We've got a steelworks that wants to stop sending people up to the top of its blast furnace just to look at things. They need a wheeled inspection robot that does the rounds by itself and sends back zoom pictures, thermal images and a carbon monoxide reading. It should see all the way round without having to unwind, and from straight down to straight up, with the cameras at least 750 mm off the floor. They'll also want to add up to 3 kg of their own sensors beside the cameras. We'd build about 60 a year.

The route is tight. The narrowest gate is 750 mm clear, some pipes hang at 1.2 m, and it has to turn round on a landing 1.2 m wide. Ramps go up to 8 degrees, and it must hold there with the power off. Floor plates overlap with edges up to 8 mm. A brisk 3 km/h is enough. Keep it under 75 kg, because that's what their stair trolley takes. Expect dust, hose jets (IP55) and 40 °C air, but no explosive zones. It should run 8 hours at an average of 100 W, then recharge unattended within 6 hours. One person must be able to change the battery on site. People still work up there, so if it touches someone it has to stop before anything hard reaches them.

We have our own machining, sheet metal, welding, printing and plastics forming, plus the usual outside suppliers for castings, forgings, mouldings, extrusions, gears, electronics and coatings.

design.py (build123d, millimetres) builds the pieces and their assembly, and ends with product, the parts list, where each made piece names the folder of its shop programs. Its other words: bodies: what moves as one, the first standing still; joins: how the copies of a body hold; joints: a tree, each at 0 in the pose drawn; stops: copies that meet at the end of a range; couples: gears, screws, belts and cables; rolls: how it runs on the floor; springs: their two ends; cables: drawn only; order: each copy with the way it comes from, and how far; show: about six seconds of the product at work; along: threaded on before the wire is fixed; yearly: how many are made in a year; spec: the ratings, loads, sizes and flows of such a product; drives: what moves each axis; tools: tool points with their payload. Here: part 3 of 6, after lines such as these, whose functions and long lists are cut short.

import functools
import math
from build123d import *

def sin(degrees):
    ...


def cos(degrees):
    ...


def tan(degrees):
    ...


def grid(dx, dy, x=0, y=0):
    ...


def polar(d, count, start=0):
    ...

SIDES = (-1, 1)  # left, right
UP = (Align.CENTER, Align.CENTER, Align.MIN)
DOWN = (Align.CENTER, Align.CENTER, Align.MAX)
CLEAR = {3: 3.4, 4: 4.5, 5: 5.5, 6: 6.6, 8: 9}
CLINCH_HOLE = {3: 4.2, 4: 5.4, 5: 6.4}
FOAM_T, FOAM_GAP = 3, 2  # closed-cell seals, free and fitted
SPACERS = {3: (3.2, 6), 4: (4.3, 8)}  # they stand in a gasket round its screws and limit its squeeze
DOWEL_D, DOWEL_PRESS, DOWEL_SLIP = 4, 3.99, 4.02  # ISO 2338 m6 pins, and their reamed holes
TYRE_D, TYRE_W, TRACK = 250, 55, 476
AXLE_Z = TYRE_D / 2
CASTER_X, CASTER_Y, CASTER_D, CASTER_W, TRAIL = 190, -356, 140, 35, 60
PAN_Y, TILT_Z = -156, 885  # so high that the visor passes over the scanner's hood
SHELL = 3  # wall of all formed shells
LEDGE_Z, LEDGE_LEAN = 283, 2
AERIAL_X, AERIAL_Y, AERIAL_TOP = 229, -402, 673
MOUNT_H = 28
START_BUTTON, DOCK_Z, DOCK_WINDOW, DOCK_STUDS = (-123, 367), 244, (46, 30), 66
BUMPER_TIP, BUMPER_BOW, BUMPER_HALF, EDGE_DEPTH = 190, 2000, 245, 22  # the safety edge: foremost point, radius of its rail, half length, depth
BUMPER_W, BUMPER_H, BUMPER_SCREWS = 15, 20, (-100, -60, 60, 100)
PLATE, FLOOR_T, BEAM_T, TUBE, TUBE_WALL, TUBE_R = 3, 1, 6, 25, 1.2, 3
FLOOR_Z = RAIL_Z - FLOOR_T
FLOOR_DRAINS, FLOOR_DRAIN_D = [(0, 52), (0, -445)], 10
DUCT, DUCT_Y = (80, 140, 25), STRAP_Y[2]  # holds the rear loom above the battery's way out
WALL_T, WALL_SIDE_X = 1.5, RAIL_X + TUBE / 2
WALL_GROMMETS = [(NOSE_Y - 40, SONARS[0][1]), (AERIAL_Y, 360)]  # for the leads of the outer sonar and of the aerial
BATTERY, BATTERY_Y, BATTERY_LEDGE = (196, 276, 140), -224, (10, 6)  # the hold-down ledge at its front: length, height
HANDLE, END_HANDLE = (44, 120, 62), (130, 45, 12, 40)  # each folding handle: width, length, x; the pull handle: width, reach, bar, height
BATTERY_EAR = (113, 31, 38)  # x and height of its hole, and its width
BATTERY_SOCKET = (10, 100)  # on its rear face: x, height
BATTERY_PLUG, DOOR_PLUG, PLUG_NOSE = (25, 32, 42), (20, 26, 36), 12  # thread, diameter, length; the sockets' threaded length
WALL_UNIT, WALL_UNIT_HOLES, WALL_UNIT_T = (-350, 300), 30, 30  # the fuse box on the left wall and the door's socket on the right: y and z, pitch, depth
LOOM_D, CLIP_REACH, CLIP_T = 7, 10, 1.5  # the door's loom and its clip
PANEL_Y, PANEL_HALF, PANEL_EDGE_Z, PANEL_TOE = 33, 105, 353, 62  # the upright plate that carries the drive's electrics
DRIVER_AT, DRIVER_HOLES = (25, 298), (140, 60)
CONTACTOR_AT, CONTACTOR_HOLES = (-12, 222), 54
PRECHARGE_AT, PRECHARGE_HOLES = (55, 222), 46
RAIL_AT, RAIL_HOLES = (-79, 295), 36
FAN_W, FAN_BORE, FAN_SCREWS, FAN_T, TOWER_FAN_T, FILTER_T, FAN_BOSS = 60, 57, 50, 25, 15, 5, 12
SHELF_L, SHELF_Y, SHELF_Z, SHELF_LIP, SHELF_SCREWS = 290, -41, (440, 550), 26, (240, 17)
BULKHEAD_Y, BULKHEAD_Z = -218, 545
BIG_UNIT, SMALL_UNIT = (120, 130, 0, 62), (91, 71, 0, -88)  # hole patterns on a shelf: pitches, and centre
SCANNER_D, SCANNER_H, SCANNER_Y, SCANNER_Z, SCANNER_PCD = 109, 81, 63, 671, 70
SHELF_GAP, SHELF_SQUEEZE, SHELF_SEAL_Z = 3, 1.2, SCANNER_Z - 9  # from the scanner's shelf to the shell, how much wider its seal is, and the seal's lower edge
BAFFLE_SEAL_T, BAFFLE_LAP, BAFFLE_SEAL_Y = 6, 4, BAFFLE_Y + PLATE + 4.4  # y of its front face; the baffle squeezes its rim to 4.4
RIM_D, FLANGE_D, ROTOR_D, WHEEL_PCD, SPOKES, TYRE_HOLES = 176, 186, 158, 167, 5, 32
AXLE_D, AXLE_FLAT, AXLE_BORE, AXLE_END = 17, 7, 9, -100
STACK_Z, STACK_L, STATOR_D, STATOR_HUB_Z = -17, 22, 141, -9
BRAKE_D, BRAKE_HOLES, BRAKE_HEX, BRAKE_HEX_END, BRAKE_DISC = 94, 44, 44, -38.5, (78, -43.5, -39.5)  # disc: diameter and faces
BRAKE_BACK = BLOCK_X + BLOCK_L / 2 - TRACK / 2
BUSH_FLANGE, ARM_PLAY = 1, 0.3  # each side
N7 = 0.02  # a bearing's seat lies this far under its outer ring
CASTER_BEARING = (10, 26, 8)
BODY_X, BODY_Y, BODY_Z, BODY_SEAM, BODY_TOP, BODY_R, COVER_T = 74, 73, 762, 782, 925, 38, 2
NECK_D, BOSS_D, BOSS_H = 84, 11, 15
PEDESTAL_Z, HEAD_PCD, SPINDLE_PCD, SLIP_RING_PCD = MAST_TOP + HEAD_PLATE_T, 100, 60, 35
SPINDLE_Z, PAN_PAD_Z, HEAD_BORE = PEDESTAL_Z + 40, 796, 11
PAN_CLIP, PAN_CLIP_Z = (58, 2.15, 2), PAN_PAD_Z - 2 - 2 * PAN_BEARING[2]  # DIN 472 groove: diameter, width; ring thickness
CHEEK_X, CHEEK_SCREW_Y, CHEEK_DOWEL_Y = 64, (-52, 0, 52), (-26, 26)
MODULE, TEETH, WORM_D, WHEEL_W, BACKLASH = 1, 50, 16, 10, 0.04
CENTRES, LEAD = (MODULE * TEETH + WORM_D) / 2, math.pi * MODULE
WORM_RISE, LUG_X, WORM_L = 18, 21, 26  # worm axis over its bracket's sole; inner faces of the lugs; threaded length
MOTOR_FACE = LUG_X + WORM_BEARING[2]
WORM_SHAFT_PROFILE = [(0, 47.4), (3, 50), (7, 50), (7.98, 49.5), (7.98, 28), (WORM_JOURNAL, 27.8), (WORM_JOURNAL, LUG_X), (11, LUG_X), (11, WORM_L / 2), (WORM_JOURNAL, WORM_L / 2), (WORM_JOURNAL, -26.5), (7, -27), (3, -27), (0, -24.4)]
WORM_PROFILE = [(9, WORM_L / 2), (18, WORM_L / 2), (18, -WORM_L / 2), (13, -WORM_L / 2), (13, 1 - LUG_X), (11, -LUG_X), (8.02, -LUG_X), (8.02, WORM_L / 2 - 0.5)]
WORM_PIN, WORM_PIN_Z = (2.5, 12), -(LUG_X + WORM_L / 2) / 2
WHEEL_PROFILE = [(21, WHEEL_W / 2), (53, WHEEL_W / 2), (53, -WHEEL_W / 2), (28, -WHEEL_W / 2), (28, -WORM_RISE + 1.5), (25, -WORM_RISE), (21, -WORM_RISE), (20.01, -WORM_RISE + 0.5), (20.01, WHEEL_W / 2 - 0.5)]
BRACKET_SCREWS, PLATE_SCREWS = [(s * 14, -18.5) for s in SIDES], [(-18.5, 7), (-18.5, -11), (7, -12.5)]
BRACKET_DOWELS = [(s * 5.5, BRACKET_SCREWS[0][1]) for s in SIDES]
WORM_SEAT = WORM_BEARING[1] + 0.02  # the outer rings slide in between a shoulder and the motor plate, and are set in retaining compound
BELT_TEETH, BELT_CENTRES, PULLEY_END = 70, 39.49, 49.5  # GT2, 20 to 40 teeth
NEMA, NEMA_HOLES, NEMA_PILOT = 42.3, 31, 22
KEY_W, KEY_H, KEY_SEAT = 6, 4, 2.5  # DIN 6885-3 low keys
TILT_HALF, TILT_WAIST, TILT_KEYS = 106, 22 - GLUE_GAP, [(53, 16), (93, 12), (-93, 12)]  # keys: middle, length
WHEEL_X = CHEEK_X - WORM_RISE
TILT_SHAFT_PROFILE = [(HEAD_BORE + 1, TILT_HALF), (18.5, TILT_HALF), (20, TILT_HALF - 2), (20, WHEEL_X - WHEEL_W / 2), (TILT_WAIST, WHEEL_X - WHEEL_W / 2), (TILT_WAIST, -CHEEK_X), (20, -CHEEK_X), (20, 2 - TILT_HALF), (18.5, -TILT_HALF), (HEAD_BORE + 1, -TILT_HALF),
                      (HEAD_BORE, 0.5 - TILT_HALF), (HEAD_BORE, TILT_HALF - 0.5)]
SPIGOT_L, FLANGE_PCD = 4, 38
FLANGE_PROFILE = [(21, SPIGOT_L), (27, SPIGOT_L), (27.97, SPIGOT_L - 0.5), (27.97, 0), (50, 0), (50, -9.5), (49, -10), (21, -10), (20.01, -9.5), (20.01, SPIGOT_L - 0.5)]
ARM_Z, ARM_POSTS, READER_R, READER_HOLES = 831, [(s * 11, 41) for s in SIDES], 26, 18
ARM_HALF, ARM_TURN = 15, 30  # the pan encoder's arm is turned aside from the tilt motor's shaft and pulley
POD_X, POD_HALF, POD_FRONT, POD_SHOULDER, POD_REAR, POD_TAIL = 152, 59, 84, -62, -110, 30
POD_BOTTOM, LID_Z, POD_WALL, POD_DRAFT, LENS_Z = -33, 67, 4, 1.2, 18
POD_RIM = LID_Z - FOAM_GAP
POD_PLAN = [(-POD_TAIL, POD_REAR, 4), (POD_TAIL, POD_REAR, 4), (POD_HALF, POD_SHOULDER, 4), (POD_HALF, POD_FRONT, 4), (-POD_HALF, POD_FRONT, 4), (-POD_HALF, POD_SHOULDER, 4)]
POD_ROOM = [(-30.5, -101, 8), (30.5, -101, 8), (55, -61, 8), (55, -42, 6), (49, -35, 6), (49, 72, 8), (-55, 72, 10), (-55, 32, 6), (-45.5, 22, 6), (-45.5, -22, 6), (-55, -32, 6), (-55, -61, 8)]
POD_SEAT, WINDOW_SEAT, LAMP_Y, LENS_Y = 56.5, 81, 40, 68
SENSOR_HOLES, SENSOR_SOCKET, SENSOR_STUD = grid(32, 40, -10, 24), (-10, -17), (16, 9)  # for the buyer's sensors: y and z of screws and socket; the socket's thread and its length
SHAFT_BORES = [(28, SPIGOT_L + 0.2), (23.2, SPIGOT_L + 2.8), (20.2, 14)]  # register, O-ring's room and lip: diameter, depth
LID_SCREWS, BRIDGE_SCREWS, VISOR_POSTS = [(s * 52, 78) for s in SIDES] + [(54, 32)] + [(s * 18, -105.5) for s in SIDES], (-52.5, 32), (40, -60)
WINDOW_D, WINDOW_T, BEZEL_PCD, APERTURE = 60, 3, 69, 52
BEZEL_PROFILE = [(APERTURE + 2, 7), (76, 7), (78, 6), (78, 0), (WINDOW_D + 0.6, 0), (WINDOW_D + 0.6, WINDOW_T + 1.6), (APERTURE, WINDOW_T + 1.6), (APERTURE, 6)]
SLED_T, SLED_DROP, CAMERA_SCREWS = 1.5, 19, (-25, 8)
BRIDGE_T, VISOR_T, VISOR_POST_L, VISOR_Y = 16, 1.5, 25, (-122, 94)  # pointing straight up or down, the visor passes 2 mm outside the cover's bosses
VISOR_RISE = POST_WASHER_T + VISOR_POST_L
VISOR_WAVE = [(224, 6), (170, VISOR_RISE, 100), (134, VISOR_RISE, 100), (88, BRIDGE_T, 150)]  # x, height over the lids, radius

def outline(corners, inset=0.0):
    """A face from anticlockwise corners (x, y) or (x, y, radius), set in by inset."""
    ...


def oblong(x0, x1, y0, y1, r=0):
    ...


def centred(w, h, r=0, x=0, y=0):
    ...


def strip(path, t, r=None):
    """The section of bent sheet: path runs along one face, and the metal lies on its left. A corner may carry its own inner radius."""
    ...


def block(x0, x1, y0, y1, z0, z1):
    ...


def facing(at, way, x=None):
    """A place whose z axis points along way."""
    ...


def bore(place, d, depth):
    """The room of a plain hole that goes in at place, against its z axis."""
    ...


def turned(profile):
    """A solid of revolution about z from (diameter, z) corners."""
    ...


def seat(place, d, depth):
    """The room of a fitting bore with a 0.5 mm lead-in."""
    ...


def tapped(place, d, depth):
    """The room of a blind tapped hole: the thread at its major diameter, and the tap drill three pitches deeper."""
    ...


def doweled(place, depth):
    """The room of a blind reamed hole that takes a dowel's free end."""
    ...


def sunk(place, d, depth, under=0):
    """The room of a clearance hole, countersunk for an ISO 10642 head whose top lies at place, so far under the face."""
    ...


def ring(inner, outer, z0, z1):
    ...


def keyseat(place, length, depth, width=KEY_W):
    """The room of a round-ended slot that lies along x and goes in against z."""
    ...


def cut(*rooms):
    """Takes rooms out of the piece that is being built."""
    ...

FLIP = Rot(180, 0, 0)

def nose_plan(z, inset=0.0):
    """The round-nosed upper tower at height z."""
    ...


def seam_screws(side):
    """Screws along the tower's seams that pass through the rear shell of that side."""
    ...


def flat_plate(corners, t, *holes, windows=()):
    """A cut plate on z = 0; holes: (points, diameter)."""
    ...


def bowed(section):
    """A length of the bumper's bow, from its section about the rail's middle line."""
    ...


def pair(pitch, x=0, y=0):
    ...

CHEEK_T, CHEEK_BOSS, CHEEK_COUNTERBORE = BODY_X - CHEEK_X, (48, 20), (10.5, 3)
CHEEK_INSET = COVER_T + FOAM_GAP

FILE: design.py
def arch(inset, t, sole):
    """The section of a band over the head's body, set in from its outside."""
    y, top = BODY_Y - inset, BODY_TOP - inset
    return Plane.YZ * strip([(y, sole), (y, top), (-y, top), (-y, sole)], t, BODY_R - inset - t)


def make_head_cover():
    """It stands on its two bosses, which are screwed down from above, with foam all round."""
    with BuildPart() as cover:
        extrude(arch(0, COVER_T, BODY_SEAM + FOAM_GAP), BODY_X, both=True)
    return cover.part


BOSS_PROFILE = [(0, BOSS_H), (BOSS_D - 1, BOSS_H), (BOSS_D, BOSS_H - 0.5), (BOSS_D, 0), (0, 0)]


def make_cover_boss():
    with BuildPart() as boss:
        add(turned(BOSS_PROFILE))
        cut(bore((0, 0, BOSS_H), CLEAR[4], BOSS_H))
    return boss.part


# The worm drive is the same for pan and tilt: the worm lies along x, the wheel toward +y, the motor toward +z
WORM_POCKET = [(-LUG_X, -13, 3.2), (LUG_X, -13, 3.2), (LUG_X, 25, 3.2), (-LUG_X, 25, 3.2)]
LUG_R = 12.5
WORM_BRACKET = oblong(-MOTOR_FACE - 2, MOTOR_FACE, -24, LUG_R)


def make_worm_bracket():
    end = facing((MOTOR_FACE, 0, 0), (1, 0, 0), (0, 1, 0))
    with BuildPart() as bracket:
        extrude(Pos(0, 0, -WORM_RISE) * outline(WORM_BRACKET), WORM_RISE + LUG_R)
        extrude(Pos(0, 0, -11) * outline(WORM_POCKET), 30, mode=Mode.SUBTRACT)
        cut(seat(end, WORM_SEAT, 2 * MOTOR_FACE), bore(end, 16, 2 * MOTOR_FACE + 2), *[tapped(end * Pos(*p), 3, 6.5) for p in PLATE_SCREWS], *[tapped(Pos(x, y, -WORM_RISE) * FLIP, 5, 12) for x, y in BRACKET_SCREWS],
            *[doweled(Pos(x, y, -WORM_RISE) * FLIP, 8) for x, y in BRACKET_DOWELS])
    return bracket.part


def make_motor_plate():
    """NEMA 17 face, slotted to tighten the belt; it also holds the worm's bearings in."""
    half, neck, top = NEMA / 2, BELT_CENTRES - NEMA / 2, BELT_CENTRES + NEMA / 2 + 1
    slots = [oblong(x - w / 2, x + w / 2, y - w / 2 - 0.6, y + w / 2 + 0.6, w / 2) for (x, y), w in [((0, BELT_CENTRES), NEMA_PILOT + 0.3), *[(p, CLEAR[3]) for p in grid(NEMA_HOLES, NEMA_HOLES, 0, BELT_CENTRES)]]]
    return flat_plate([(-24, 0.5 - WORM_RISE, 2), (LUG_R, 0.5 - WORM_RISE, 2), (LUG_R, neck - 8, 4), (half, neck, 4), (half, top, 4), (-24, top, 4)], PLATE, (PLATE_SCREWS, CLEAR[3]), ([(0, 0)], 16), windows=slots)


WORM_ROOT = WORM_D / 2 - 1.25 * MODULE
WORM_GAP = LEAD / 2 + BACKLASH - 2.5 * MODULE * tan(20)  # width of the groove's floor
WORM_FLAT = 3.5
WORM_PIN_AT = facing((WORM_PIN[1] / 2, 0, WORM_PIN_Z), (1, 0, 0))


def make_worm_shaft():
    """The worm lies between its collar and a bearing, and is pinned to it."""
    with BuildPart() as shaft:
        add(turned(WORM_SHAFT_PROFILE))
        cut(block(WORM_FLAT, 5, -5, 5, PULLEY_END - 7, 51), bore(WORM_PIN_AT, *WORM_PIN))
    return shaft.part


def make_worm():
    """A catalogue worm, hardened and ground: single start, right hand."""
    top = WORM_D / 2 + MODULE + 0.2
    mouth = WORM_GAP / 2 + (top - WORM_ROOT) * tan(20)
    section = Face(Wire.make_polygon([(WORM_ROOT, 0, -WORM_GAP / 2), (top, 0, -mouth), (top, 0, mouth), (WORM_ROOT, 0, WORM_GAP / 2)]))
    groove = Solid.sweep(section, Wire([Edge.make_helix(LEAD, LEAD, WORM_D / 2)]), is_frenet=True)
    with BuildPart() as worm:
        add(turned(WORM_PROFILE))
        for k in range(-5, 5):
            cut(Pos(0, 0, k * LEAD) * groove)
        cut(bore(WORM_PIN_AT * Pos(0, 0, 1), WORM_PIN[0], WORM_PIN[1] + 2))
    return worm.part


def tooth_gap(z):
    """A gap of the worm wheel, toward +x, at z from its middle: what the worm's section at that height rolls out."""
    pitch, rise, deep = MODULE * TEETH / 2, MODULE / 2, math.sqrt((WORM_D / 2 + 1.25 * MODULE) ** 2 - z ** 2)

    def flank(v, side):
        """Radius and angle on the wheel of the point that the thread touches, v from the worm's axis."""
        r = math.hypot(v, z)
        along = side * ((LEAD / 2 + BACKLASH) / 2 + (WORM_D / 2 - r) * tan(20)) + rise * math.atan2(z, v)
        touch = (v - WORM_D / 2) / (side * tan(20) * v / r + rise * z / r ** 2)
        return math.hypot(touch, CENTRES - v), math.atan2(touch, CENTRES - v) - (touch - along) / pitch
    mouth = WORM_D / 2 - 1.4 * MODULE
    flanks = [flank(v, side) for side in SIDES for v in (deep, (deep + mouth) / 2, mouth)[::-side]]
    root = (CENTRES - deep - 0.1, (flanks[0][1] + flanks[5][1]) / 2)
    p = [(r * math.cos(a), r * math.sin(a), z) for r, a in (*flanks, root)]
    return Wire([Edge.make_three_point_arc(*p[:3]), Edge.make_line(*p[2:4]), Edge.make_three_point_arc(*p[3:6]), Edge.make_three_point_arc(*p[5:], p[0])])


KEYWAY_TOP = 10 + KEY_H - KEY_SEAT + 0.3


def make_worm_wheel():
    """The worm's catalogue mate, greased. Its throat wraps the worm, so the teeth bear along a line 8 mm long: 260 MPa at 4 N m, 310 at 6."""
    gap = Solid.make_loft([tooth_gap(k * (WHEEL_W + 0.4) / 4) for k in range(-2, 3)])
    with BuildPart() as wheel:
        add(turned(WHEEL_PROFILE))
        Torus(CENTRES, WORM_D / 2 - MODULE, mode=Mode.SUBTRACT)
        with PolarLocations(0, TEETH, 180 / TEETH):
            cut(gap)
        cut(block(0, KEYWAY_TOP, -KEY_W / 2, KEY_W / 2, -WORM_RISE, WHEEL_W))
    return wheel.part


TILT_KEYSEATS = [(facing((10, 0, z), (1, 0, 0), (0, 0, 1)), length, KEY_SEAT) for z, length in TILT_KEYS]
TILT_CABLE_X = -30
TILT_CABLE_SLOT = (facing((0, 12, TILT_CABLE_X), (0, 1, 0), (0, 0, 1)), 28, 12, 9)


def make_tilt_shaft():
    """Hollow; keys toward +x, and the cables enter from +y"""
    with BuildPart() as shaft:
        add(turned(TILT_SHAFT_PROFILE))
        cut(*[keyseat(*slot) for slot in (*TILT_KEYSEATS, TILT_CABLE_SLOT)])
    return shaft.part


def make_tilt_flange():
    with BuildPart() as flange:
        add(turned(FLANGE_PROFILE))
        cut(block(0, KEYWAY_TOP, -KEY_W / 2, KEY_W / 2, -10, SPIGOT_L), *[sunk(Pos(x, y, -10) * FLIP, 4, 10) for x, y in polar(FLANGE_PCD, 4, 45)], bore(facing((25, 0, -5), (1, 0, 0)), 5, 15))
    return flange.part


def make_encoder_arm():
    return flat_plate(oblong(-ARM_HALF, ARM_HALF, -9, ARM_POSTS[0][1] + 6, 5), PLATE, ([(0, 0)], 10.4), (ARM_POSTS, CLEAR[3]), (pair(READER_HOLES, 0, READER_R), 3))


# ---- Camera housings: sand cast, parted at the rim


def pod_block(stock=0.0):
    """The outside of a housing as cast, with stock on its rim."""
    with BuildPart() as pod:
        extrude(Pos(0, 0, POD_RIM + stock) * -outline(POD_PLAN, -stock * tan(POD_DRAFT)), POD_RIM + stock - POD_BOTTOM, taper=POD_DRAFT)
        fillet(pod.edges().group_by(Axis.Z)[0], 1.5)
    return pod.part


def pod_room(side):
    return [(side * x, y, r) for x, y, r in POD_ROOM][::side]


def pod_hollow(side, stock=0.0):
    """The room that the core leaves in the housing of that side"""
    with BuildPart() as hollow:
        extrude(Pos(0, 0, POD_RIM + stock) * -outline(pod_room(side), -stock * tan(POD_DRAFT)), POD_RIM + stock - POD_BOTTOM - POD_WALL, taper=POD_DRAFT)
        fillet(hollow.edges().group_by(Axis.Z)[0], 3)
    return hollow.part


def pod_seats(side):
    """The machined seats of the shaft's flange, the lamp, the window and the sensors' socket."""
    return facing((-side * POD_SEAT, 0, 0), (-side, 0, 0), (0, -1, 0)), facing((side * POD_SEAT, LAMP_Y, LENS_Z), (side, 0, 0), (0, 1, 0)), facing((0, WINDOW_SEAT, LENS_Z), (0, 1, 0), (1, 0, 0)), facing((side * POD_SEAT, *SENSOR_SOCKET), (side, 0, 0), (0, 1, 0))


POD_SPOTS = (52, 26, 80, 22)  # diameters of the four spot faces

def lid_holes(side):
    return [(side * x, y) for x, y in LID_SCREWS]


def bridge_holes(side):
    return [(side * BRIDGE_SCREWS[0], y) for y, _ in pair(BRIDGE_SCREWS[1])]


def on_pod_side(side, y, z):
    """A place on a housing's outer side, which leans by the draft."""
    return facing((side * (POD_HALF - (POD_RIM - z) * tan(POD_DRAFT)), y, z), (side * cos(POD_DRAFT), 0, -sin(POD_DRAFT)))


def camera_housing(side):
    shaft, lamp, window, socket = pod_seats(side)
    with BuildPart() as pod:
        add(pod_block())
        cut(pod_hollow(side), *[bore(place * FLIP, d, 5) for place, d in zip((shaft, lamp, window, socket), POD_SPOTS)], seat(shaft, *SHAFT_BORES[0]), *[bore(shaft, *step) for step in SHAFT_BORES[1:]],
            bore(socket, SENSOR_STUD[0], 12), *[tapped(on_pod_side(side, *p) * Pos(0, 0, 0.2), 4, 6) for p in SENSOR_HOLES],
            bore(lamp, 12, 12), bore(window, APERTURE, 13), *[tapped(shaft * Pos(*p), 4, 7.2) for p in polar(FLANGE_PCD, 4, 45)], *[tapped(window * Pos(*p), 3, 5.8) for p in polar(BEZEL_PCD, 4, 45)],
            *[tapped((x, y, POD_RIM), 3, 8) for x, y in lid_holes(side)], *[tapped((x, y, POD_RIM), 4, 12) for x, y in bridge_holes(side)])
    return pod.part


def make_left_camera_housing():
    return camera_housing(-1)


def make_right_camera_housing():
    return camera_housing(1)


def make_housing_lid():
    """The left one is the same plate, turned over."""
    return flat_plate(POD_PLAN, PLATE, (LID_SCREWS, CLEAR[3]), (bridge_holes(1) + [(0, y) for y in VISOR_POSTS], CLEAR[4]))


def make_lid_gasket():
    return flat_plate(POD_PLAN, FOAM_T, (LID_SCREWS, SPACERS[3][1]), (bridge_holes(1), SPACERS[4][1]), windows=[POD_ROOM])


def make_bezel():
    with BuildPart() as bezel:
        add(turned(BEZEL_PROFILE))
        cut(*[bore((x, y, 7), CLEAR[3], 7) for x, y in polar(BEZEL_PCD, 4, 45)])
    return bezel.part


def make_camera_sled():
    """Hangs the camera under the lid"""
    front, rear = VISOR_POSTS
    with BuildPart() as sled:
        extrude(Plane.YZ * strip([(front + 8, 0), (front - 11, 0), (front - 11, SLED_T - SLED_DROP), (rear + 11, SLED_T - SLED_DROP), (rear + 11, 0), (rear - 8, 0)], SLED_T), 20, both=True)
        cut(*[bore((0, y, 0), CLEAR[4], SLED_T) for y in VISOR_POSTS], *[keyseat(Pos(0, y, SLED_T - SLED_DROP), 6, SLED_T, CLEAR[3]) for y in CAMERA_SCREWS])
    return sled.part


BRIDGE_HOLES = [(s * POD_X + x, y) for s in SIDES for x, y in bridge_holes(s)]
BRIDGE_PLAN = oblong(-110, 110, -28, 28, 4)
BRIDGE_RELIEF = (BODY_X + 8, 9)  # half length and depth: it swings clear of the head's body


def make_bridge():
    with BuildPart() as bridge:
        extrude(outline(BRIDGE_PLAN), BRIDGE_T)
        cut(block(-BRIDGE_RELIEF[0], BRIDGE_RELIEF[0], -30, 30, 0, BRIDGE_RELIEF[1]), *[sunk((x, y, BRIDGE_T), 4, BRIDGE_T) for x, y in BRIDGE_HOLES])
    return bridge.part


VISOR_HOLES = [(s * POD_X, y) for s in SIDES for y in VISOR_POSTS]


def make_visor():
    wave = [(-c[0], *c[1:]) for c in VISOR_WAVE] + VISOR_WAVE[::-1]
    with BuildPart() as visor:
        extrude(Plane.XZ.offset(-VISOR_Y[1]) * strip(wave, VISOR_T), VISOR_Y[1] - VISOR_Y[0], dir=(0, -1, 0))
        fillet([e for e in visor.edges() if abs(e.center().X) > VISOR_WAVE[0][0] - 1 and e.length < 2 * VISOR_T], 12)
        cut(*[bore((x, y, VISOR_RISE + VISOR_T), CLEAR[4], VISOR_T) for x, y in VISOR_HOLES])
    return visor.part


# ---- Standard parts, to their catalogue sizes
HEX_KEY = {3: 2.5, 4: 3, 5: 4, 6: 5, 8: 6, 12: 10}


def hexagon(flats, z0, z1):
    return Solid.extrude(Pos(0, 0, z0) * outline(polar(flats / cos(30), 6)), (0, 0, z1 - z0))


def finished(solid, *rooms):
    with BuildPart() as part:
        add(solid)
        if rooms:
            cut(*rooms)
    return part.part


def shank(d, length):
    return [(d, 0.12 * d - length), (0.77 * d, -length), (0, -length)]


@functools.cache
def cap_screw(d, length):
    head = {3: 5.5, 4: 7, 5: 8.5, 6: 10, 8: 13, 12: 18}[d]
    return finished(turned([(0, d), (0.9 * head, d), (head, 0.9 * d), (head, 0), (d, 0), *shank(d, length)]), hexagon(HEX_KEY[d], 0.45 * d, d))


def hex_screw(d, length):
    flats, high = {6: (10, 4), 8: (13, 5.3)}[d]
    return finished(turned([(0, 0), (d, 0), *shank(d, length)]) + hexagon(flats, 0, high))


@functools.cache
def button_screw(d, length):
    head, high, key = {3: (5.7, 1.65, 2), 4: (7.6, 2.2, 2.5), 5: (9.5, 2.75, 3), 6: (10.5, 3.3, 4)}[d]
    return finished(turned([(0, high), (1.25 * key, high), (0.9 * head, 0.4 * high), (head, 0.15 * high), (head, 0), (d, 0), *shank(d, length)]), hexagon(key, 0.35 * high, high))


@functools.cache
def sunk_screw(d, length):
    return finished(turned([(0, 0), (2.24 * d, 0), (d, -0.62 * d), *shank(d, length)]), hexagon({3: 2, 4: 2.5, 5: 3}[d], -0.44 * d, 0))


@functools.cache
def set_screw(d, length):
    return finished(turned([(0, 0), (d, 0), *shank(d, length)]), hexagon(d / 2, -d / 2, 0))


@functools.cache
def nut(d, flats, high):
    return finished(hexagon(flats, 0, high), bore((0, 0, high), d, high))


@functools.cache
def nylon_nut(d):
    flats, high = {3: (5.5, 4), 4: (7, 5)}[d]
    return finished(hexagon(flats, 0, 0.8 * d) + turned([(0, 0), (0.95 * flats, 0), (0.95 * flats, high - 0.5), (0.8 * flats, high), (0, high)]), bore((0, 0, high), d, high))


@functools.cache
def clinch_nut(d):
    body, high = {3: (6.3, 1.5), 4: (7.9, 2), 5: (8.7, 2)}[d]
    return finished(turned([(d, high), (body, high), (body, 0), (CLINCH_HOLE[d], 0), (CLINCH_HOLE[d], -0.9), (d, -0.9)]))


@functools.cache
def standoff(d, length, stud=0):
    """A hexagon spacer on z = 0, tapped at the top, with a stud or a second thread below."""
    body = hexagon({3: 5.5, 4: 7}[d], 0, length)
    if stud:
        return finished(body + bore((0, 0, 0), d, stud), bore((0, 0, length), d, min(length - 1.5, 10)))
    return finished(body, bore((0, 0, length), d, 10), bore(FLIP, d, 10))


@functools.cache
def sleeve(inner, outer, length):
    return finished(ring(inner, outer, 0, length))


@functools.cache
def dowel(length):
    return finished(turned([(0, 0), (DOWEL_D - 0.8, 0), (DOWEL_D, 0.4), (DOWEL_D, length - 0.4), (DOWEL_D - 0.8, length), (0, length)]))


@functools.cache
def key(length):
    return finished(keyseat(Pos(0, 0, KEY_H), length, KEY_H))


@functools.cache
def inner_ring(d, outer, width):
    race = d + 0.3 * (outer - d)
    return finished(turned([(d + 0.6, 0), (race, 0), (race, width), (d + 0.6, width), (d, width - 0.3), (d, 0.3)]))


@functools.cache
def outer_ring(d, outer, width):
    """With its balls and both seals."""
    lip, race = d + 0.3 * (outer - d) + 0.3, d + 0.72 * (outer - d)
    return finished(turned([(lip, 0.5), (race, 0.5), (race, 0), (outer - 0.6, 0), (outer, 0.3), (outer, width - 0.3), (outer - 0.6, width), (race, width), (race, width - 0.5), (lip, width - 0.5)]))


@functools.cache
def lip_seal(d, outer, width):
    """Its air side lies on z = 0."""
    return finished(turned([(d + 3, 0), (outer - 1, 0), (outer, 0.7), (outer, width - 0.7), (outer - 1, width), (outer - 3.5, width), (outer - 3.5, 2), (d + 4.5, 2), (d + 4.5, width - 0.5), (d + 3, width - 0.5), (d, 0.72 * width), (d + 2.8, 2)]))


@functools.cache
def o_ring(inner, cord):
    with BuildPart() as seal:
        Torus((inner + cord) / 2, cord / 2)
    return seal.part


@functools.cache
def grommet(t, hole, inner, outer):
    """For sheet that lies below z = 0."""
    with BuildPart() as eye:
        add([ring(inner, outer, 0, 2), ring(inner, outer, -t - 2, -t)])
        fillet([e for e in eye.edges().filter_by(GeomType.CIRCLE) if e.radius > hole / 2], 0.8)
        add(ring(inner, hole, -t, 0))
    return eye.part


@functools.cache
def cable_entry(t, hole, lead):
    """A split grommet that closes on one cable, for sheet that lies below z = 0."""
    return finished(turned([(lead, 2), (hole + 4, 2), (hole + 5, 1), (hole + 5, 0), (hole, 0), (hole, -t), (hole + 1.2, -t), (hole - 1, -t - 3), (lead, -t - 3)]))


def make_drain_valve():
    """For sheet that lies below z = 0; its lips let water out and none in."""
    d, t = FLOOR_DRAIN_D, FLOOR_T
    return finished(turned([(d - 3, 0.8), (d + 3, 0.8), (d + 5, 0), (d, 0), (d, -t), (d + 1.2, -t), (d - 1, -t - 3), (2, -t - 10), (0, -t - 10), (0, -t - 9), (d - 3, -t - 2)]))


def make_axle_grommet():
    """Squeezed between the axle's bore and the motor's cable."""
    return finished(turned([(7, 10), (AXLE_BORE - 0.4, 10), (AXLE_BORE + 0.4, 9), (AXLE_BORE + 0.4, 0), (13, 0), (13, -3), (7, -3)]))


def edge_trim(opening, rise=1):
    """Lines an opening in sheet that lies below z = 0."""
    with BuildPart() as trim:
        extrude(Pos(0, 0, rise) * (outline(opening, -4) - outline(opening, 1)), rise + PLATE + 1, dir=(0, 0, -1))
        extrude(outline(opening, -5) - outline(opening), PLATE, dir=(0, 0, -1), mode=Mode.SUBTRACT)
    return trim.part


def make_panel_trim():
    return finished(block(-PANEL_HALF, PANEL_HALF, -PLATE - 1, 1, -4, 1), block(-PANEL_HALF, PANEL_HALF, -PLATE, 0, -4, 0))


def make_cable_duct():
    w, length, h = DUCT
    return finished(block(-w / 2, w / 2, -length / 2, length / 2, -h, 0), block(1.5 - w / 2, w / 2 - 1.5, -length, length, 1.5 - h, -1.5), *[block(-w, w, y - 2, y + 2, 4 - h, -6) for y in range(-60, 61, 10)])


def make_cheek_foam():
    with BuildPart() as tape:
        extrude(arch(CHEEK_INSET - FOAM_T, FOAM_T, BODY_SEAM), CHEEK_T / 2, both=True)
    return tape.part


def make_sill_foam():
    """Under the cover's edge, from cheek to cheek."""
    return finished(block(-CHEEK_X, CHEEK_X, -3, 3, 0, FOAM_T))


def make_shelf_seal():
    """Round the edge of the scanner's shelf, pressed by the front shell."""
    low = SCANNER_Z - PLATE
    with BuildPart() as seal:
        extrude(Pos(0, 0, SHELF_SEAL_Z) * (nose_plan(SCANNER_Z, SHELL - SHELF_SQUEEZE) - nose_plan(SCANNER_Z, SHELL + SHELF_GAP + 4)), SCANNER_Z - SHELF_SEAL_Z, dir=(0, 0, 1))
        add(block(-150, 150, BAFFLE_SEAL_Y, 200, SHELF_SEAL_Z, SCANNER_Z), mode=Mode.INTERSECT)
        extrude(Pos(0, 0, low) * nose_plan(SCANNER_Z, SHELL + SHELF_GAP), PLATE, dir=(0, 0, 1), mode=Mode.SUBTRACT)
    return seal.part


def make_pivot_bush():
    return finished(turned([(10, BUSH_FLANGE), (18, BUSH_FLANGE), (18, 0), (12, 0), (12, -5.4), (11.6, -6), (10, -6)]))


def make_pan_circlip():
    groove, _, t = PAN_CLIP
    with BuildPart() as clip:
        with BuildSketch():
            Circle(groove / 2)
            with Locations((0, -1)):
                Circle(groove / 2 - 4, mode=Mode.SUBTRACT)
            with Locations((0, 3.6 - groove / 2)):
                Rectangle(19, 5.6)
            Circle(groove / 2, mode=Mode.INTERSECT)
            Rectangle(8, groove, align=(Align.CENTER, Align.MAX), mode=Mode.SUBTRACT)
            with Locations(pair(13.5, 0, 4.3 - groove / 2)):
                Circle(2.5 / 2, mode=Mode.SUBTRACT)
        extrude(amount=t)
    return clip.part


def make_spindle_nut():
    return finished(turned([(20, 0), (27, 0), (32, 1.5), (32, 6), (20, 6)]), *[Rot(0, 0, 90 * k) * block(14, 17, -2, 2, 0, 6) for k in range(4)])


# ---- Bought units of the running gear


def make_tyre():
    half, r, bead = TYRE_W / 2, TYRE_D / 2, 0.975 * RIM_D / 2  # stretched onto the rim
    section = outline([(bead, -25), (FLANGE_D / 2 + 0.5, -25), (FLANGE_D / 2 + 3, -half), (r - 2, -half, 8), (r, -8), (r, 8), (r - 2, half, 8), (FLANGE_D / 2 + 3, half), (FLANGE_D / 2 + 0.5, 23), (bead, 23)])
    with BuildPart() as tyre:
        revolve(Plane.XZ * section, Axis.Z)
        cut(*[bore((x, y, half), 15, TYRE_W) for x, y in polar(214, TYRE_HOLES)], *[ring(TYRE_D - 6, TYRE_D + 2, z - 1.2, z + 1.2) for z in (-12, 12)])
        cut(*[Rot(0, 0, 7.5 * k) * block(r - 6, r, -1.2, 1.2, *sorted((s * 19, s * 30))) for k in range(48) for s in SIDES])
    return tyre.part


STATOR_SLOTS, MAGNETS, YOKE_D = 27, 30, 96


def make_motor_stator():
    """Laminations on a steel spider"""
    tip = STATOR_D / 2
    with BuildPart() as stator:
        with BuildSketch(Plane.XY.offset(STACK_Z)):
            Circle(YOKE_D / 2)
            with PolarLocations(0, STATOR_SLOTS):
                add(outline([(46, -3), (tip - 3.5, -3), (tip - 2.5, -6.8), (tip - 0.4, -6.8), (tip, 0), (tip - 0.4, 6.8), (tip - 2.5, 6.8), (tip - 3.5, 3), (46, 3)]))
            Circle(YOKE_D / 2 - 6, mode=Mode.SUBTRACT)
        extrude(amount=STACK_L)
        add([ring(30, YOKE_D - 11, -8, -5), ring(19.96, 33, STATOR_HUB_Z, 10)])
        cut(block(0, KEYWAY_TOP, -KEY_W / 2, KEY_W / 2, STATOR_HUB_Z, 10), *[bore((x, y, -5), 14, 3) for x, y in polar(58, 4, 45)])
    return stator.part


def make_motor_winding():
    coil = Solid.extrude(Plane.YZ.offset(YOKE_D / 2 + 0.5) * outline(oblong(-5.4, 5.4, STACK_Z - 6, STACK_Z + STACK_L + 6, 4)), (18, 0, 0)) - block(40, 80, -3, 3, STACK_Z, STACK_Z + STACK_L)
    with BuildPart() as winding:
        with PolarLocations(0, STATOR_SLOTS):
            add(coil)
    return winding.part


def make_motor_sensor():
    """Hall sensors and the encoder's reader, on two posts."""
    with BuildPart() as board:
        add(ring(46, 88, -21.6, -20) & block(-50, 50, 8, 50, -30, 0))
        add([bore((x, 31, -8), 5, 12) for x in (-8, 8)])
    return board.part


def make_motor_rotor():
    with BuildPart() as rotor:
        add(ring(ROTOR_D - 8, ROTOR_D, STACK_Z - 2, STACK_Z + STACK_L + 2))
        add([Rot(0, 0, 360 * k / MAGNETS) * block(STATOR_D / 2 + 0.7, ROTOR_D / 2 - 3.5, -6.5, 6.5, STACK_Z, STACK_Z + STACK_L) for k in range(MAGNETS)])
    return rotor.part


def make_brake():
    """Magnet, springs, armature and counter plate in a dust cover; it is centred on the axle. Its release lever points along +y"""
    disc, inner, outer = BRAKE_DISC
    bore_d, face = AXLE_D + 0.05, outer + 2.1
    with BuildPart() as brake:
        add(turned([(bore_d + 1, BRAKE_BACK), (BRAKE_D - 2, BRAKE_BACK), (BRAKE_D, BRAKE_BACK + 1), (BRAKE_D, face), (56, face), (56, outer + 0.1), (disc + 2, outer + 0.1), (disc + 2, inner - 0.1), (54, inner - 0.1),
                    (54, inner - 3), (bore_d + 1, inner - 3), (bore_d, inner - 3.5), (bore_d, BRAKE_BACK + 0.5)]))
        add([block(-6, 6, BRAKE_D / 2 - 2, BRAKE_D / 2 + 30, inner - 8, inner - 5), bore(facing((0, BRAKE_D / 2 + 55, inner - 6.5), (0, 1, 0)), 13, 28)])
        cut(*[bore(Pos(x, y, BRAKE_BACK) * FLIP, 5, 12) for x, y in grid(BRAKE_HOLES, BRAKE_HOLES)])
    return brake.part


def make_brake_disc():
    disc, inner, outer = BRAKE_DISC
    return finished(bore((0, 0, outer), disc, outer - inner), hexagon(BRAKE_HEX + 0.2, inner, outer))


def make_caster_wheel():
    housing = CASTER_BEARING[1] - N7
    side = [(housing, 16), (38, 16), (42, 13), (92, 13), (100, 16.5), (118, 17.5), (120, 16.5)]
    with BuildPart() as wheel:
        add(turned([*side, *[(d, -z) for d, z in side[::-1]], (housing, -8), (21, -8), (21, 8), (housing, 8)]))
        cut(*[keyseat(Rot(0, 0, 72 * k + 10) * Pos(0, 29, 14), 18, 28, 7) for k in range(5)])
    return wheel.part


def make_caster_tread():
    with BuildPart() as tread:
        revolve(Plane.XZ * outline([(60, -16.5), (CASTER_D / 2, -CASTER_W / 2, 6), (CASTER_D / 2, CASTER_W / 2, 6), (60, 16.5)]), Axis.Z)
    return tread.part


def make_safety_edge():
    """It switches within 3 mm and gives 12 more."""
    back, tip = BUMPER_W / 2, BUMPER_W / 2 + EDGE_DEPTH
    return finished(bowed(outline([(back, -9), (tip, -9, 8.5), (tip, 9, 8.5), (back, 9)]) - outline([(back + 4, -6), (tip - 3, -6, 5.5), (tip - 3, 6, 5.5), (back + 4, 6)])))


# ---- Bought electrical units


def flanged_case(flange, body, holes, d, *extras):
    """A case on a 3 mm mounting flange."""
    with BuildPart() as case:
        extrude(outline(oblong(-flange[0] / 2, flange[0] / 2, -flange[1] / 2, flange[1] / 2, 3)), 3)
        extrude(outline(oblong(-body[0] / 2, body[0] / 2, -body[1] / 2, body[1] / 2, 2)), body[2])
        add(list(extras))
        cut(*[bore((x, y, 3), CLEAR[d], 3) for x, y in holes])
    return case.part


BATTERY_NOSE = facing((BATTERY_SOCKET[0], -BATTERY[1] / 2 - PLUG_NOSE, BATTERY_SOCKET[1]), (0, -1, 0), (1, 0, 0))
DOOR_NOSE = facing((-22 - PLUG_NOSE, 0, 18), (-1, 0, 0))


def make_battery():
    """Its ears, its pull handle and its socket face the door; no terminal is bare."""
    (w, length, h), (x, z, width), (span, reach, bar, height) = BATTERY, BATTERY_EAR, END_HANDLE
    rear = -length / 2
    with BuildPart() as battery:
        extrude(outline(centred(w, length, 3)), h)
        add([block(3 - w / 2, w / 2 - 3, 0, length / 2 + BATTERY_LEDGE[0], 0, BATTERY_LEDGE[1]), block(-x - 8, x + 8, rear, rear + PLATE, z - width / 2, z + width / 2), bore(BATTERY_NOSE, BATTERY_PLUG[0], PLUG_NOSE)])
        grip = centred(span, 2 * reach, bar + 6, 0, rear)
        extrude(Pos(0, 0, height) * (outline(grip) - outline(grip, bar)), bar / 2, both=True)
        for s in SIDES:  # two more handles, folded flat
            grip = centred(*HANDLE[:2], 14, s * HANDLE[2])
            extrude(Pos(0, 0, h) * (outline(grip) - outline(grip, 9)), 8, dir=(0, 0, 1))
        cut(*[bore(facing((s * x, rear, z), (0, -1, 0)), CLEAR[6], PLATE) for s in SIDES])
    return battery.part


def plug(thread_d, d, length):
    """A keyed round plug; its coupling ring reaches back over the socket's nose, which ends on z = 0."""
    start = 2 - PLUG_NOSE
    return finished(turned([(0, 0), (thread_d, 0), (thread_d, start), (d - 2, start), (d, start + 1), (d, 6), (d - 5, 7), (d - 5, start + length - 10), (d - 9, start + length), (0, start + length)]))


def wall_unit(length, width, *extras):
    """A closed case that is screwed on from behind."""
    with BuildPart() as case:
        extrude(outline(centred(length, width, 3)), WALL_UNIT_T)
        add(list(extras))
        cut(*[bore(Pos(x, y) * FLIP, 4, 10) for x, y in pair(WALL_UNIT_HOLES)])
    return case.part


def make_door_socket():
    return wall_unit(44, 30, bore(DOOR_NOSE, DOOR_PLUG[0], PLUG_NOSE))


def make_loom_clip():
    eye = facing((-CLIP_REACH, 5, LOOM_D / 2 + CLIP_T), (0, 1, 0))
    return finished(block(2 - CLIP_REACH, 5, -5, 5, 0, CLIP_T) + bore(eye, LOOM_D + 2, 10), bore(eye, LOOM_D, 10), bore((0, 0, CLIP_T), CLEAR[4], CLIP_T))


def make_servo_driver():
    return flanged_case((150, 97), (128, 97, 31), grid(*DRIVER_HOLES), 4, block(-56, 56, -46, -34, 31, 41), block(-50, 50, 36, 44, 31, 38))


def make_contactor():
    return flanged_case((66, 40), (42, 40, 52), pair(CONTACTOR_HOLES), 4, *[bore((x, 0, 64), 8, 12) for x, _ in pair(22)])


def make_precharge_unit():
    return flanged_case((56, 36), (34, 36, 28), pair(PRECHARGE_HOLES), 4, block(-14, 14, -5, 5, 28, 32))


def make_main_fuse():
    """Both fuses and the minus bar lie under its lid."""
    return wall_unit(60, 60, block(-25, 25, -25, 25, WALL_UNIT_T, WALL_UNIT_T + 2))


def make_din_rail():
    """Top-hat rail 35 x 7.5."""
    with BuildPart() as rail:
        extrude(Plane.YZ * strip([(-17.5, 6.5), (-13.5, 6.5), (-13.5, 0), (13.5, 0), (13.5, 6.5), (17.5, 6.5)], 1, 0.8), 24, both=True)
        cut(*[bore((x, y, 1), CLEAR[4], 1) for x, y in pair(RAIL_HOLES)])
    return rail.part


def make_safety_relay():
    with BuildPart() as relay:
        extrude(Plane.YZ * outline([(-49, 4.5), (-16.5, 4.5), (-16.5, 6.4), (-17.6, 6.4), (-17.6, 7.5), (17.6, 7.5), (17.6, 6.4), (17, 6.4), (17, 4.5), (49, 4.5), (49, 80), (30, 80), (30, 104), (-30, 104), (-30, 80), (-49, 80)]), 11.25, both=True)
    return relay.part


def make_computer():
    return flanged_case((134, 142), (134, 116, 42), grid(*BIG_UNIT[:2]), 4, *[block(x - 1.5, x + 1.5, -56, 56, 42, 54) for x in range(-60, 61, 10)])


def make_router():
    return flanged_case((134, 142), (134, 116, 34), grid(*BIG_UNIT[:2]), 4, *[bore(facing((x, -66, 22), (0, -1, 0)), 7, 9) for x in (-39, 39)])


def make_network_switch():
    return flanged_case((100, 80), (82, 80, 26), grid(*SMALL_UNIT[:2]), 3, block(-36, 36, -12, 12, 26, 28))


def make_fan(t):
    """It blows toward its spider, which lies on z = 0."""
    with BuildPart() as fan:
        extrude(outline(centred(FAN_W, FAN_W, 4)), t)
        cut(ring(26, FAN_BORE, 2, t), *[bore((x, y, t), CLEAR[4], t) for x, y in grid(FAN_SCREWS, FAN_SCREWS)], *[Rot(0, 0, 90 * k) * (ring(26, FAN_BORE, 0, 2) & block(1.5, 30, 1.5, 30, 0, 2)) for k in range(4)])
        add([Rot(0, 0, 360 * k / 7) * Pos(0, 0, 0.6 * t) * Rot(35, 0, 0) * block(11, 27, -6, 6, -0.5, 0.5) for k in range(7)])
    return fan.part


def make_fan_filter():
    slits = [centred(2 * math.sqrt((FAN_BORE / 2 - 2) ** 2 - y ** 2), 4, 1, 0, y) for y in range(-25, 26, 5)]
    return flat_plate(centred(FAN_W, FAN_W, 4), FILTER_T, (grid(FAN_SCREWS, FAN_SCREWS), CLEAR[4]), windows=slits)


GUARD_T = 1.6


def make_fan_guard():
    with BuildPart() as guard:
        add([ring(d, d + 2 * GUARD_T, 0, GUARD_T) for d in (14, 27, 40, 53)])
        add([Rot(0, 0, 45 + 90 * k) * block(7.5, 32.5, -GUARD_T / 2, GUARD_T / 2, 0, GUARD_T) for k in range(4)])
        add([Pos(x, y) * ring(CLEAR[4], CLEAR[4] + 2 * GUARD_T, 0, GUARD_T) for x, y in grid(FAN_SCREWS, FAN_SCREWS)])
    return guard.part


def make_scanner():
    with BuildPart() as scanner:
        add(turned([(0, 0), (SCANNER_D, 0), (SCANNER_D, 20), (SCANNER_D - 8, 20), (SCANNER_D - 8, 68), (SCANNER_D, 68), (SCANNER_D, SCANNER_H - 3), (SCANNER_D - 6, SCANNER_H), (0, SCANNER_H)]))
        cut(*[bore(Pos(x, y, 0) * FLIP, 4, 8) for x, y in polar(SCANNER_PCD, 3, 90)])
    return scanner.part


def panel_unit(head, d, length, *rooms):
    """A unit for one panel hole: head is its outline from the axis to the panel, (diameter, z)."""
    return finished(turned([*head, (d, 0), (d, -length), (0, -length)]), *rooms)


def make_stop_button():
    return panel_unit([(0, 5), (18.3, 5), (18.3, 16), (27.5, 16), (29.5, 14.5), (29.5, 0)], 22, 13)


def make_stop_head():
    with BuildPart() as head:
        revolve(Plane.XZ * outline([(0, 10), (9, 10), (9, 21), (15.5, 21, 1), (15.5, 31), (20, 32, 1), (20, 38, 2), (10, 40.5, 30), (0, 40.5)]), Axis.Z)
        cut(*[bore((x, y, 41), 4, 10) for x, y in polar(42, 12)])
    return head.part


def make_stop_contacts():
    return finished(block(-14.7, 14.7, -14.7, 14.7, -19, -13) + block(-10, 10, -19, 19, -47, -19))


def make_isolator():
    knob = panel_unit([(0, 16), (24, 16), (30, 10), (37, 7), (38, 0)], 22, 34)
    return finished(knob + keyseat(Pos(0, 0, 26), 24, 10, 9))


def make_reset_button():
    return panel_unit([(0, 15), (13, 15), (15, 13), (15, 7), (21, 6), (22, 0)], 16, 24)


def make_satellite_aerial():
    with BuildPart() as dome:
        revolve(Plane.XZ * outline([(0, -14), (6, -14), (6, 0), (26, 0), (26, 17, 10), (13, 27, 24), (0, 27)]), Axis.Z)
    return dome.part


def make_speaker():
    return panel_unit([(0, 2), (46, 2), (48, 4), (53, 4), (56, 2), (56, 0)], 42, 11, *[ring(d, d + 3, 0.5, 2) for d in (8, 18, 28, 38)])


def make_microphone():
    return panel_unit([(0, 2), (14, 2), (15, 4), (22, 4), (25, 2), (25, 0)], 16, 11)


def make_charging_socket():
    """With its square flange, rubber cap and tether."""
    flange = Solid.extrude(outline(centred(26, 26, 3)), (0, 0, 3)) + [bore((x, y, 4.2), 4.5, 1.2) for x, y in grid(20, 20)]
    return finished(panel_unit([(0, 15), (20, 15), (22, 13), (22, 0)], 16, 18) + flange + keyseat(Rot(0, 0, 90) * Pos(-14, 0, 15), 18, 2.5, 6))


def make_start_button():
    return panel_unit([(0, 9), (24, 9), (32, 7), (34, 3), (38, 3), (38, 0)], 16, 26)


def make_sonar():
    return panel_unit([(0, 1), (15, 1), (16, 2), (21, 2), (23, 1), (23, 0)], 16, 22)


def make_gas_sensor():
    """It lies flat on the panel, well behind the safety edge."""
    return panel_unit([(0, 2), (22, 2), (24, 1), (24, 0)], 16, 22, *[bore((x, y, 2), 3, 3) for x, y in polar(9, 6)])


def make_dock_sensor():
    """Its window lies at the bottom of a recess, toward -z."""
    return flanged_case((DOCK_STUDS + 12, 38), (54, 38, 28), pair(DOCK_STUDS), 3, block(-8, 8, -6, 6, 28, 33)) - block(-DOCK_WINDOW[0] / 2, DOCK_WINDOW[0] / 2, -DOCK_WINDOW[1] / 2, DOCK_WINDOW[1] / 2, 0, 14)


def make_charge_receiver():
    return finished(keyseat(Pos(0, 0, 14), 124, 14, 84) + block(-35, 35, -25, 25, 14, 32))


def make_aerial_socket():
    """N type, 5/8-24 thread, on a square flange."""
    return finished(turned([(0, 17), (15.9, 17), (15.9, 0), (12, 0), (12, -8), (0, -8)]) + Solid.extrude(Pos(0, 0, 3) * outline(oblong(-12.7, 12.7, -12.7, 12.7, 3)), (0, 0, 3)))


AERIAL_L = AERIAL_TOP - LEDGE_Z - MOUNT_H


def make_aerial_base():
    return finished(turned([(0, 17), (15.9, 17), (15.9, 8), (19, 8), (20, 9), (20, 24), (17, 25), (17, 28), (19, 29), (19, 54), (18, 55), (19, 56), (19, 80), (18, 81), (19, 82), (19, 106), (14, 106), (14, 122), (0, 122)]))


def make_aerial_rod():
    return finished(turned([(0, 122), (14.1, 122), (14.1, 106), (20, 106), (20, AERIAL_L - 22), (23, AERIAL_L - 22), (23, AERIAL_L - 1.5), (20, AERIAL_L), (0, AERIAL_L)]))




def make_stepper():
    """NEMA 17, 40 long; the leads leave toward -x."""
    with BuildPart() as motor:
        Box(NEMA, NEMA, 40, align=DOWN)
        chamfer(motor.edges().filter_by(Axis.Z), 4.5)
        Cylinder(NEMA_PILOT / 2, 2, align=UP)
        cut(bore((0, 0, 2), 5.2, 37), *[bore((x, y, 0), 3, 4.5) for x, y in grid(NEMA_HOLES, NEMA_HOLES)])
        cut(bore((0, 0, -8), 26.6, 23))
    return motor.part


def make_stepper_rotor():
    return finished(turned([(0, 24), (4.4, 24), (5, 23.7), (5, -9), (26, -9), (26, -30), (5, -30), (5, -34.8), (0, -34.8)]), block(-3, 3, 2, 3, 9, 24))


BELT_R = (40 / math.pi, 20 / math.pi)  # pitch radii
BELT_LEAN = math.asin((BELT_R[0] - BELT_R[1]) / BELT_CENTRES)
BELT_RUN = BELT_CENTRES * math.cos(BELT_LEAN)


def pulley(teeth, hub, flange, hole, screw, phase):
    """GT2 for a 6 mm belt; the hub's end lies on z = 0, the set screw toward +y."""
    tip = teeth / math.pi - 0.254
    with BuildPart() as wheel:
        add(turned([(hole, 0), (hub, 0), (hub, 7), (flange, 7), (flange, 8), (2 * tip, 8), (2 * tip, 15), (flange, 15), (flange, 16), (hole, 16)]))
        cut(*[Rot(0, 0, math.degrees(phase) + 360 * k / teeth) * block(tip - 0.75, tip + 0.2, -0.62, 0.62, 8, 15) for k in range(teeth)], bore(facing((0, hub / 2, 3.5), (0, 1, 0)), screw, hub / 2))
    return wheel.part


def make_worm_pulley():
    return pulley(40, 18, 28, 8, 4, math.pi / 2 - BELT_LEAN + 1 / BELT_R[0])


def make_motor_pulley():
    return pulley(20, 16, 16, 5, 3, math.pi / 2 - BELT_LEAN + (BELT_RUN - 1) / BELT_R[1])


def on_belt(s, h):
    """The point s along the belt from the top of the worm's pulley, and h outside its pitch line."""
    (r1, r2), a = BELT_R, BELT_LEAN
    wrap = r2 * (math.pi - 2 * a)
    if s < BELT_RUN:
        return (r1 + h) * math.sin(a) + s * math.cos(a), (r1 + h) * math.cos(a) - s * math.sin(a)
    if s < BELT_RUN + wrap:
        t = math.pi / 2 - a - (s - BELT_RUN) / r2
        return BELT_CENTRES + (r2 + h) * math.cos(t), (r2 + h) * math.sin(t)
    s -= BELT_RUN + wrap
    if s < BELT_RUN:
        return BELT_CENTRES + (r2 + h) * math.sin(a) - s * math.cos(a), -(r2 + h) * math.cos(a) - s * math.sin(a)
    t = a - math.pi / 2 - (s - BELT_RUN) / r1
    return (r1 + h) * math.cos(t), (r1 + h) * math.sin(t)


def make_belt():
    inside = [on_belt(2 * k + 1 + u, -0.254 - depth) for k in range(BELT_TEETH) for u, depth in ((-0.62, 0), (-0.35, 0.7), (0.35, 0.7), (0.62, 0))]
    r1, r2 = (r + 0.376 for r in BELT_R)
    a, b = on_belt(0, 0.376), on_belt(BELT_RUN, 0.376)
    with BuildPart() as belt:
        with BuildSketch():
            with BuildLine():
                Line(a, b)
                ThreePointArc(b, (BELT_CENTRES + r2, 0), (b[0], -b[1]))
                Line((b[0], -b[1]), (a[0], -a[1]))
                ThreePointArc((a[0], -a[1]), (-r1, 0), a)
            make_face()
            Polygon(*inside[::-1], align=None, mode=Mode.SUBTRACT)
        extrude(amount=3, both=True)
    return belt.part


def make_encoder_reader():
    return finished(block(-12.5, 12.5, -5, 5, 0, 8), *[bore((x, y, 8), CLEAR[3], 8) for x, y in pair(READER_HOLES)])


def make_slip_ring():
    return finished(turned([(0, 0), (44, 0), (44, -2.4), (22, -2.4), (22, -28), (0, -28)]), *[bore((x, y, 0), CLEAR[3], 3) for x, y in polar(SLIP_RING_PCD, 3, 15)], bore((0, 0, 0), 10.2, 20))


def make_slip_ring_rotor():
    """With the tube that leads its wires up through the spindle."""
    top = ARM_Z + PLATE + 2 - SPINDLE_Z
    return finished(turned([(0, -19.8), (10, -19.8), (10, top), (8, top), (8, 0), (0, 0)]))


CAMERAS = ((26, -58), (22, -36))  # zoom and thermal: half width, and rear face


def camera(half, back, lens):
    """Hangs from z = 0 by two M3; looks along +y."""
    axis = LENS_Z - LID_Z + SLED_DROP
    with BuildPart() as module:
        add([block(-half, half, back, 32, axis - half, axis + half), block(-16, 16, CAMERA_SCREWS[0] - 8, CAMERA_SCREWS[1] + 8, axis, 0), bore(facing((0, LENS_Y, axis), (0, 1, 0)), lens, LENS_Y - 31)])
        cut(bore(facing((0, LENS_Y, axis), (0, 1, 0)), lens - 6, 2), *[bore((0, y, 0), 3, 6) for y in CAMERA_SCREWS])
    return module.part


def make_zoom_camera():
    return camera(*CAMERAS[0], 48)

def make_thermal_camera():
    return camera(*CAMERAS[1], 40)


def make_lamp():
    """On a hollow M12 stud; shines along +x."""
    barrel = turned([(0, -22), (36, -22), (41, -19), (41, 36), (43, 37), (43, 62), (41, 64), (33, 64), (33, 63.5), (35, 63.5), (35, 61), (0, 61)])
    return finished(Pos(0, 0, 26) * Rot(0, 90, 0) * barrel + turned([(0, 10), (22, 10), (22, 0), (12, 0), (12, -9), (0, -9)]))


def make_lamp_lens():
    return finished(bore(facing((63.5, 0, 26), (1, 0, 0)), 35, 2.5))


def make_sensor_socket():
    """For the buyer's sensors, with its cap on."""
    return panel_unit([(0, 6), (19, 6), (20, 5), (20, 0)], *SENSOR_STUD)


def make_window():
    return finished(bore((0, 0, WINDOW_T), WINDOW_D, WINDOW_T))


# ---- Places of the copies. Where there is one for each side, the left comes first.


def at(points, z, turn=Location()):
    return [Pos(x, y, z) * turn for x, y in points]


def each(frames, *places):
    return [frame * place for frame in frames for place in places]


def lift(z):
    return Pos(0, 0, z)


def across(x, y=0, z=0):
    """A plate drawn in y and z, whose underside lies at x."""
    return facing((x, y, z), (1, 0, 0), (0, 1, 0))


def outward(side, x, y, z):
    return facing((side * x, y, z), (side, 0, 0), (0, 0, 1))


WHEELS = [outward(s, TRACK / 2, 0, AXLE_Z) for s in SIDES]
BRAKES = [wheel * Rot(0, 0, 90 - 90 * s) for s, wheel in zip(SIDES, WHEELS)]  # their levers point astern
BUMPER = lift(FLOOR_Z - BUMPER_H / 2)
CASTERS = [Pos(s * CASTER_X, CASTER_Y, 0) for s in SIDES]
CASTER_HUBS = each(CASTERS, across(0, -TRAIL, CASTER_D / 2))
HEAD = Pos(0, PAN_Y, 0)
ARM = HEAD * Rot(0, 0, ARM_TURN)
DRIVES = [HEAD * Pos(0, -CENTRES, PAN_PAD_Z + WORM_RISE), HEAD * facing((WHEEL_X, CENTRES, TILT_Z), (-1, 0, 0), (0, 0, -1))]  # pan, tilt
WORMS = each(DRIVES, across(0))
MOTORS = each(DRIVES, facing((MOTOR_FACE, 0, BELT_CENTRES), (1, 0, 0), (0, 0, 1)) * Rot(0, 0, 180))
PULLEYS = each(DRIVES, facing((PULLEY_END, 0, 0), (-1, 0, 0), (0, 0, 1)))
CHEEKS = [HEAD * facing((s * CHEEK_X, 0, TILT_Z), (s, 0, 0), (0, s, 0)) for s in SIDES]
TILT_SHAFT = HEAD * facing((0, 0, TILT_Z), (1, 0, 0), (0, -1, 0))
PODS = [HEAD * Pos(s * POD_X, 0, TILT_Z) for s in SIDES]
FLANGES = [pod * facing((-s * POD_SEAT, 0, 0), (s, 0, 0), (0, -1, 0)) for s, pod in zip(SIDES, PODS)]
LAMPS, WINDOWS, SENSOR_SOCKETS = ([pod * pod_seats(s)[k] for s, pod in zip(SIDES, PODS)] for k in (1, 2, 3))
LID_TOP = LID_Z + PLATE
READERS = [ARM * Pos(0, READER_R, ARM_Z) * FLIP, CHEEKS[0] * Pos(READER_R, 0, 0) * Rot(0, 0, 90) * FLIP]
SHELVES = [Pos(0, SHELF_Y, z) for z in SHELF_Z] + [facing((0, BULKHEAD_Y, BULKHEAD_Z), (0, -1, 0), (1, 0, 0))]
WALLS = [Plane.YZ.offset(x).location for x in (-WALL_SIDE_X - WALL_T, WALL_SIDE_X)]
WALL_ENTRIES = [outward(s, WALL_SIDE_X + WALL_T, y, z) for s in SIDES for y, z in WALL_GROMMETS]
SEAM_SEATS, SEAM_WASHER_T = seam_screws(-1) + seam_screws(1), 1
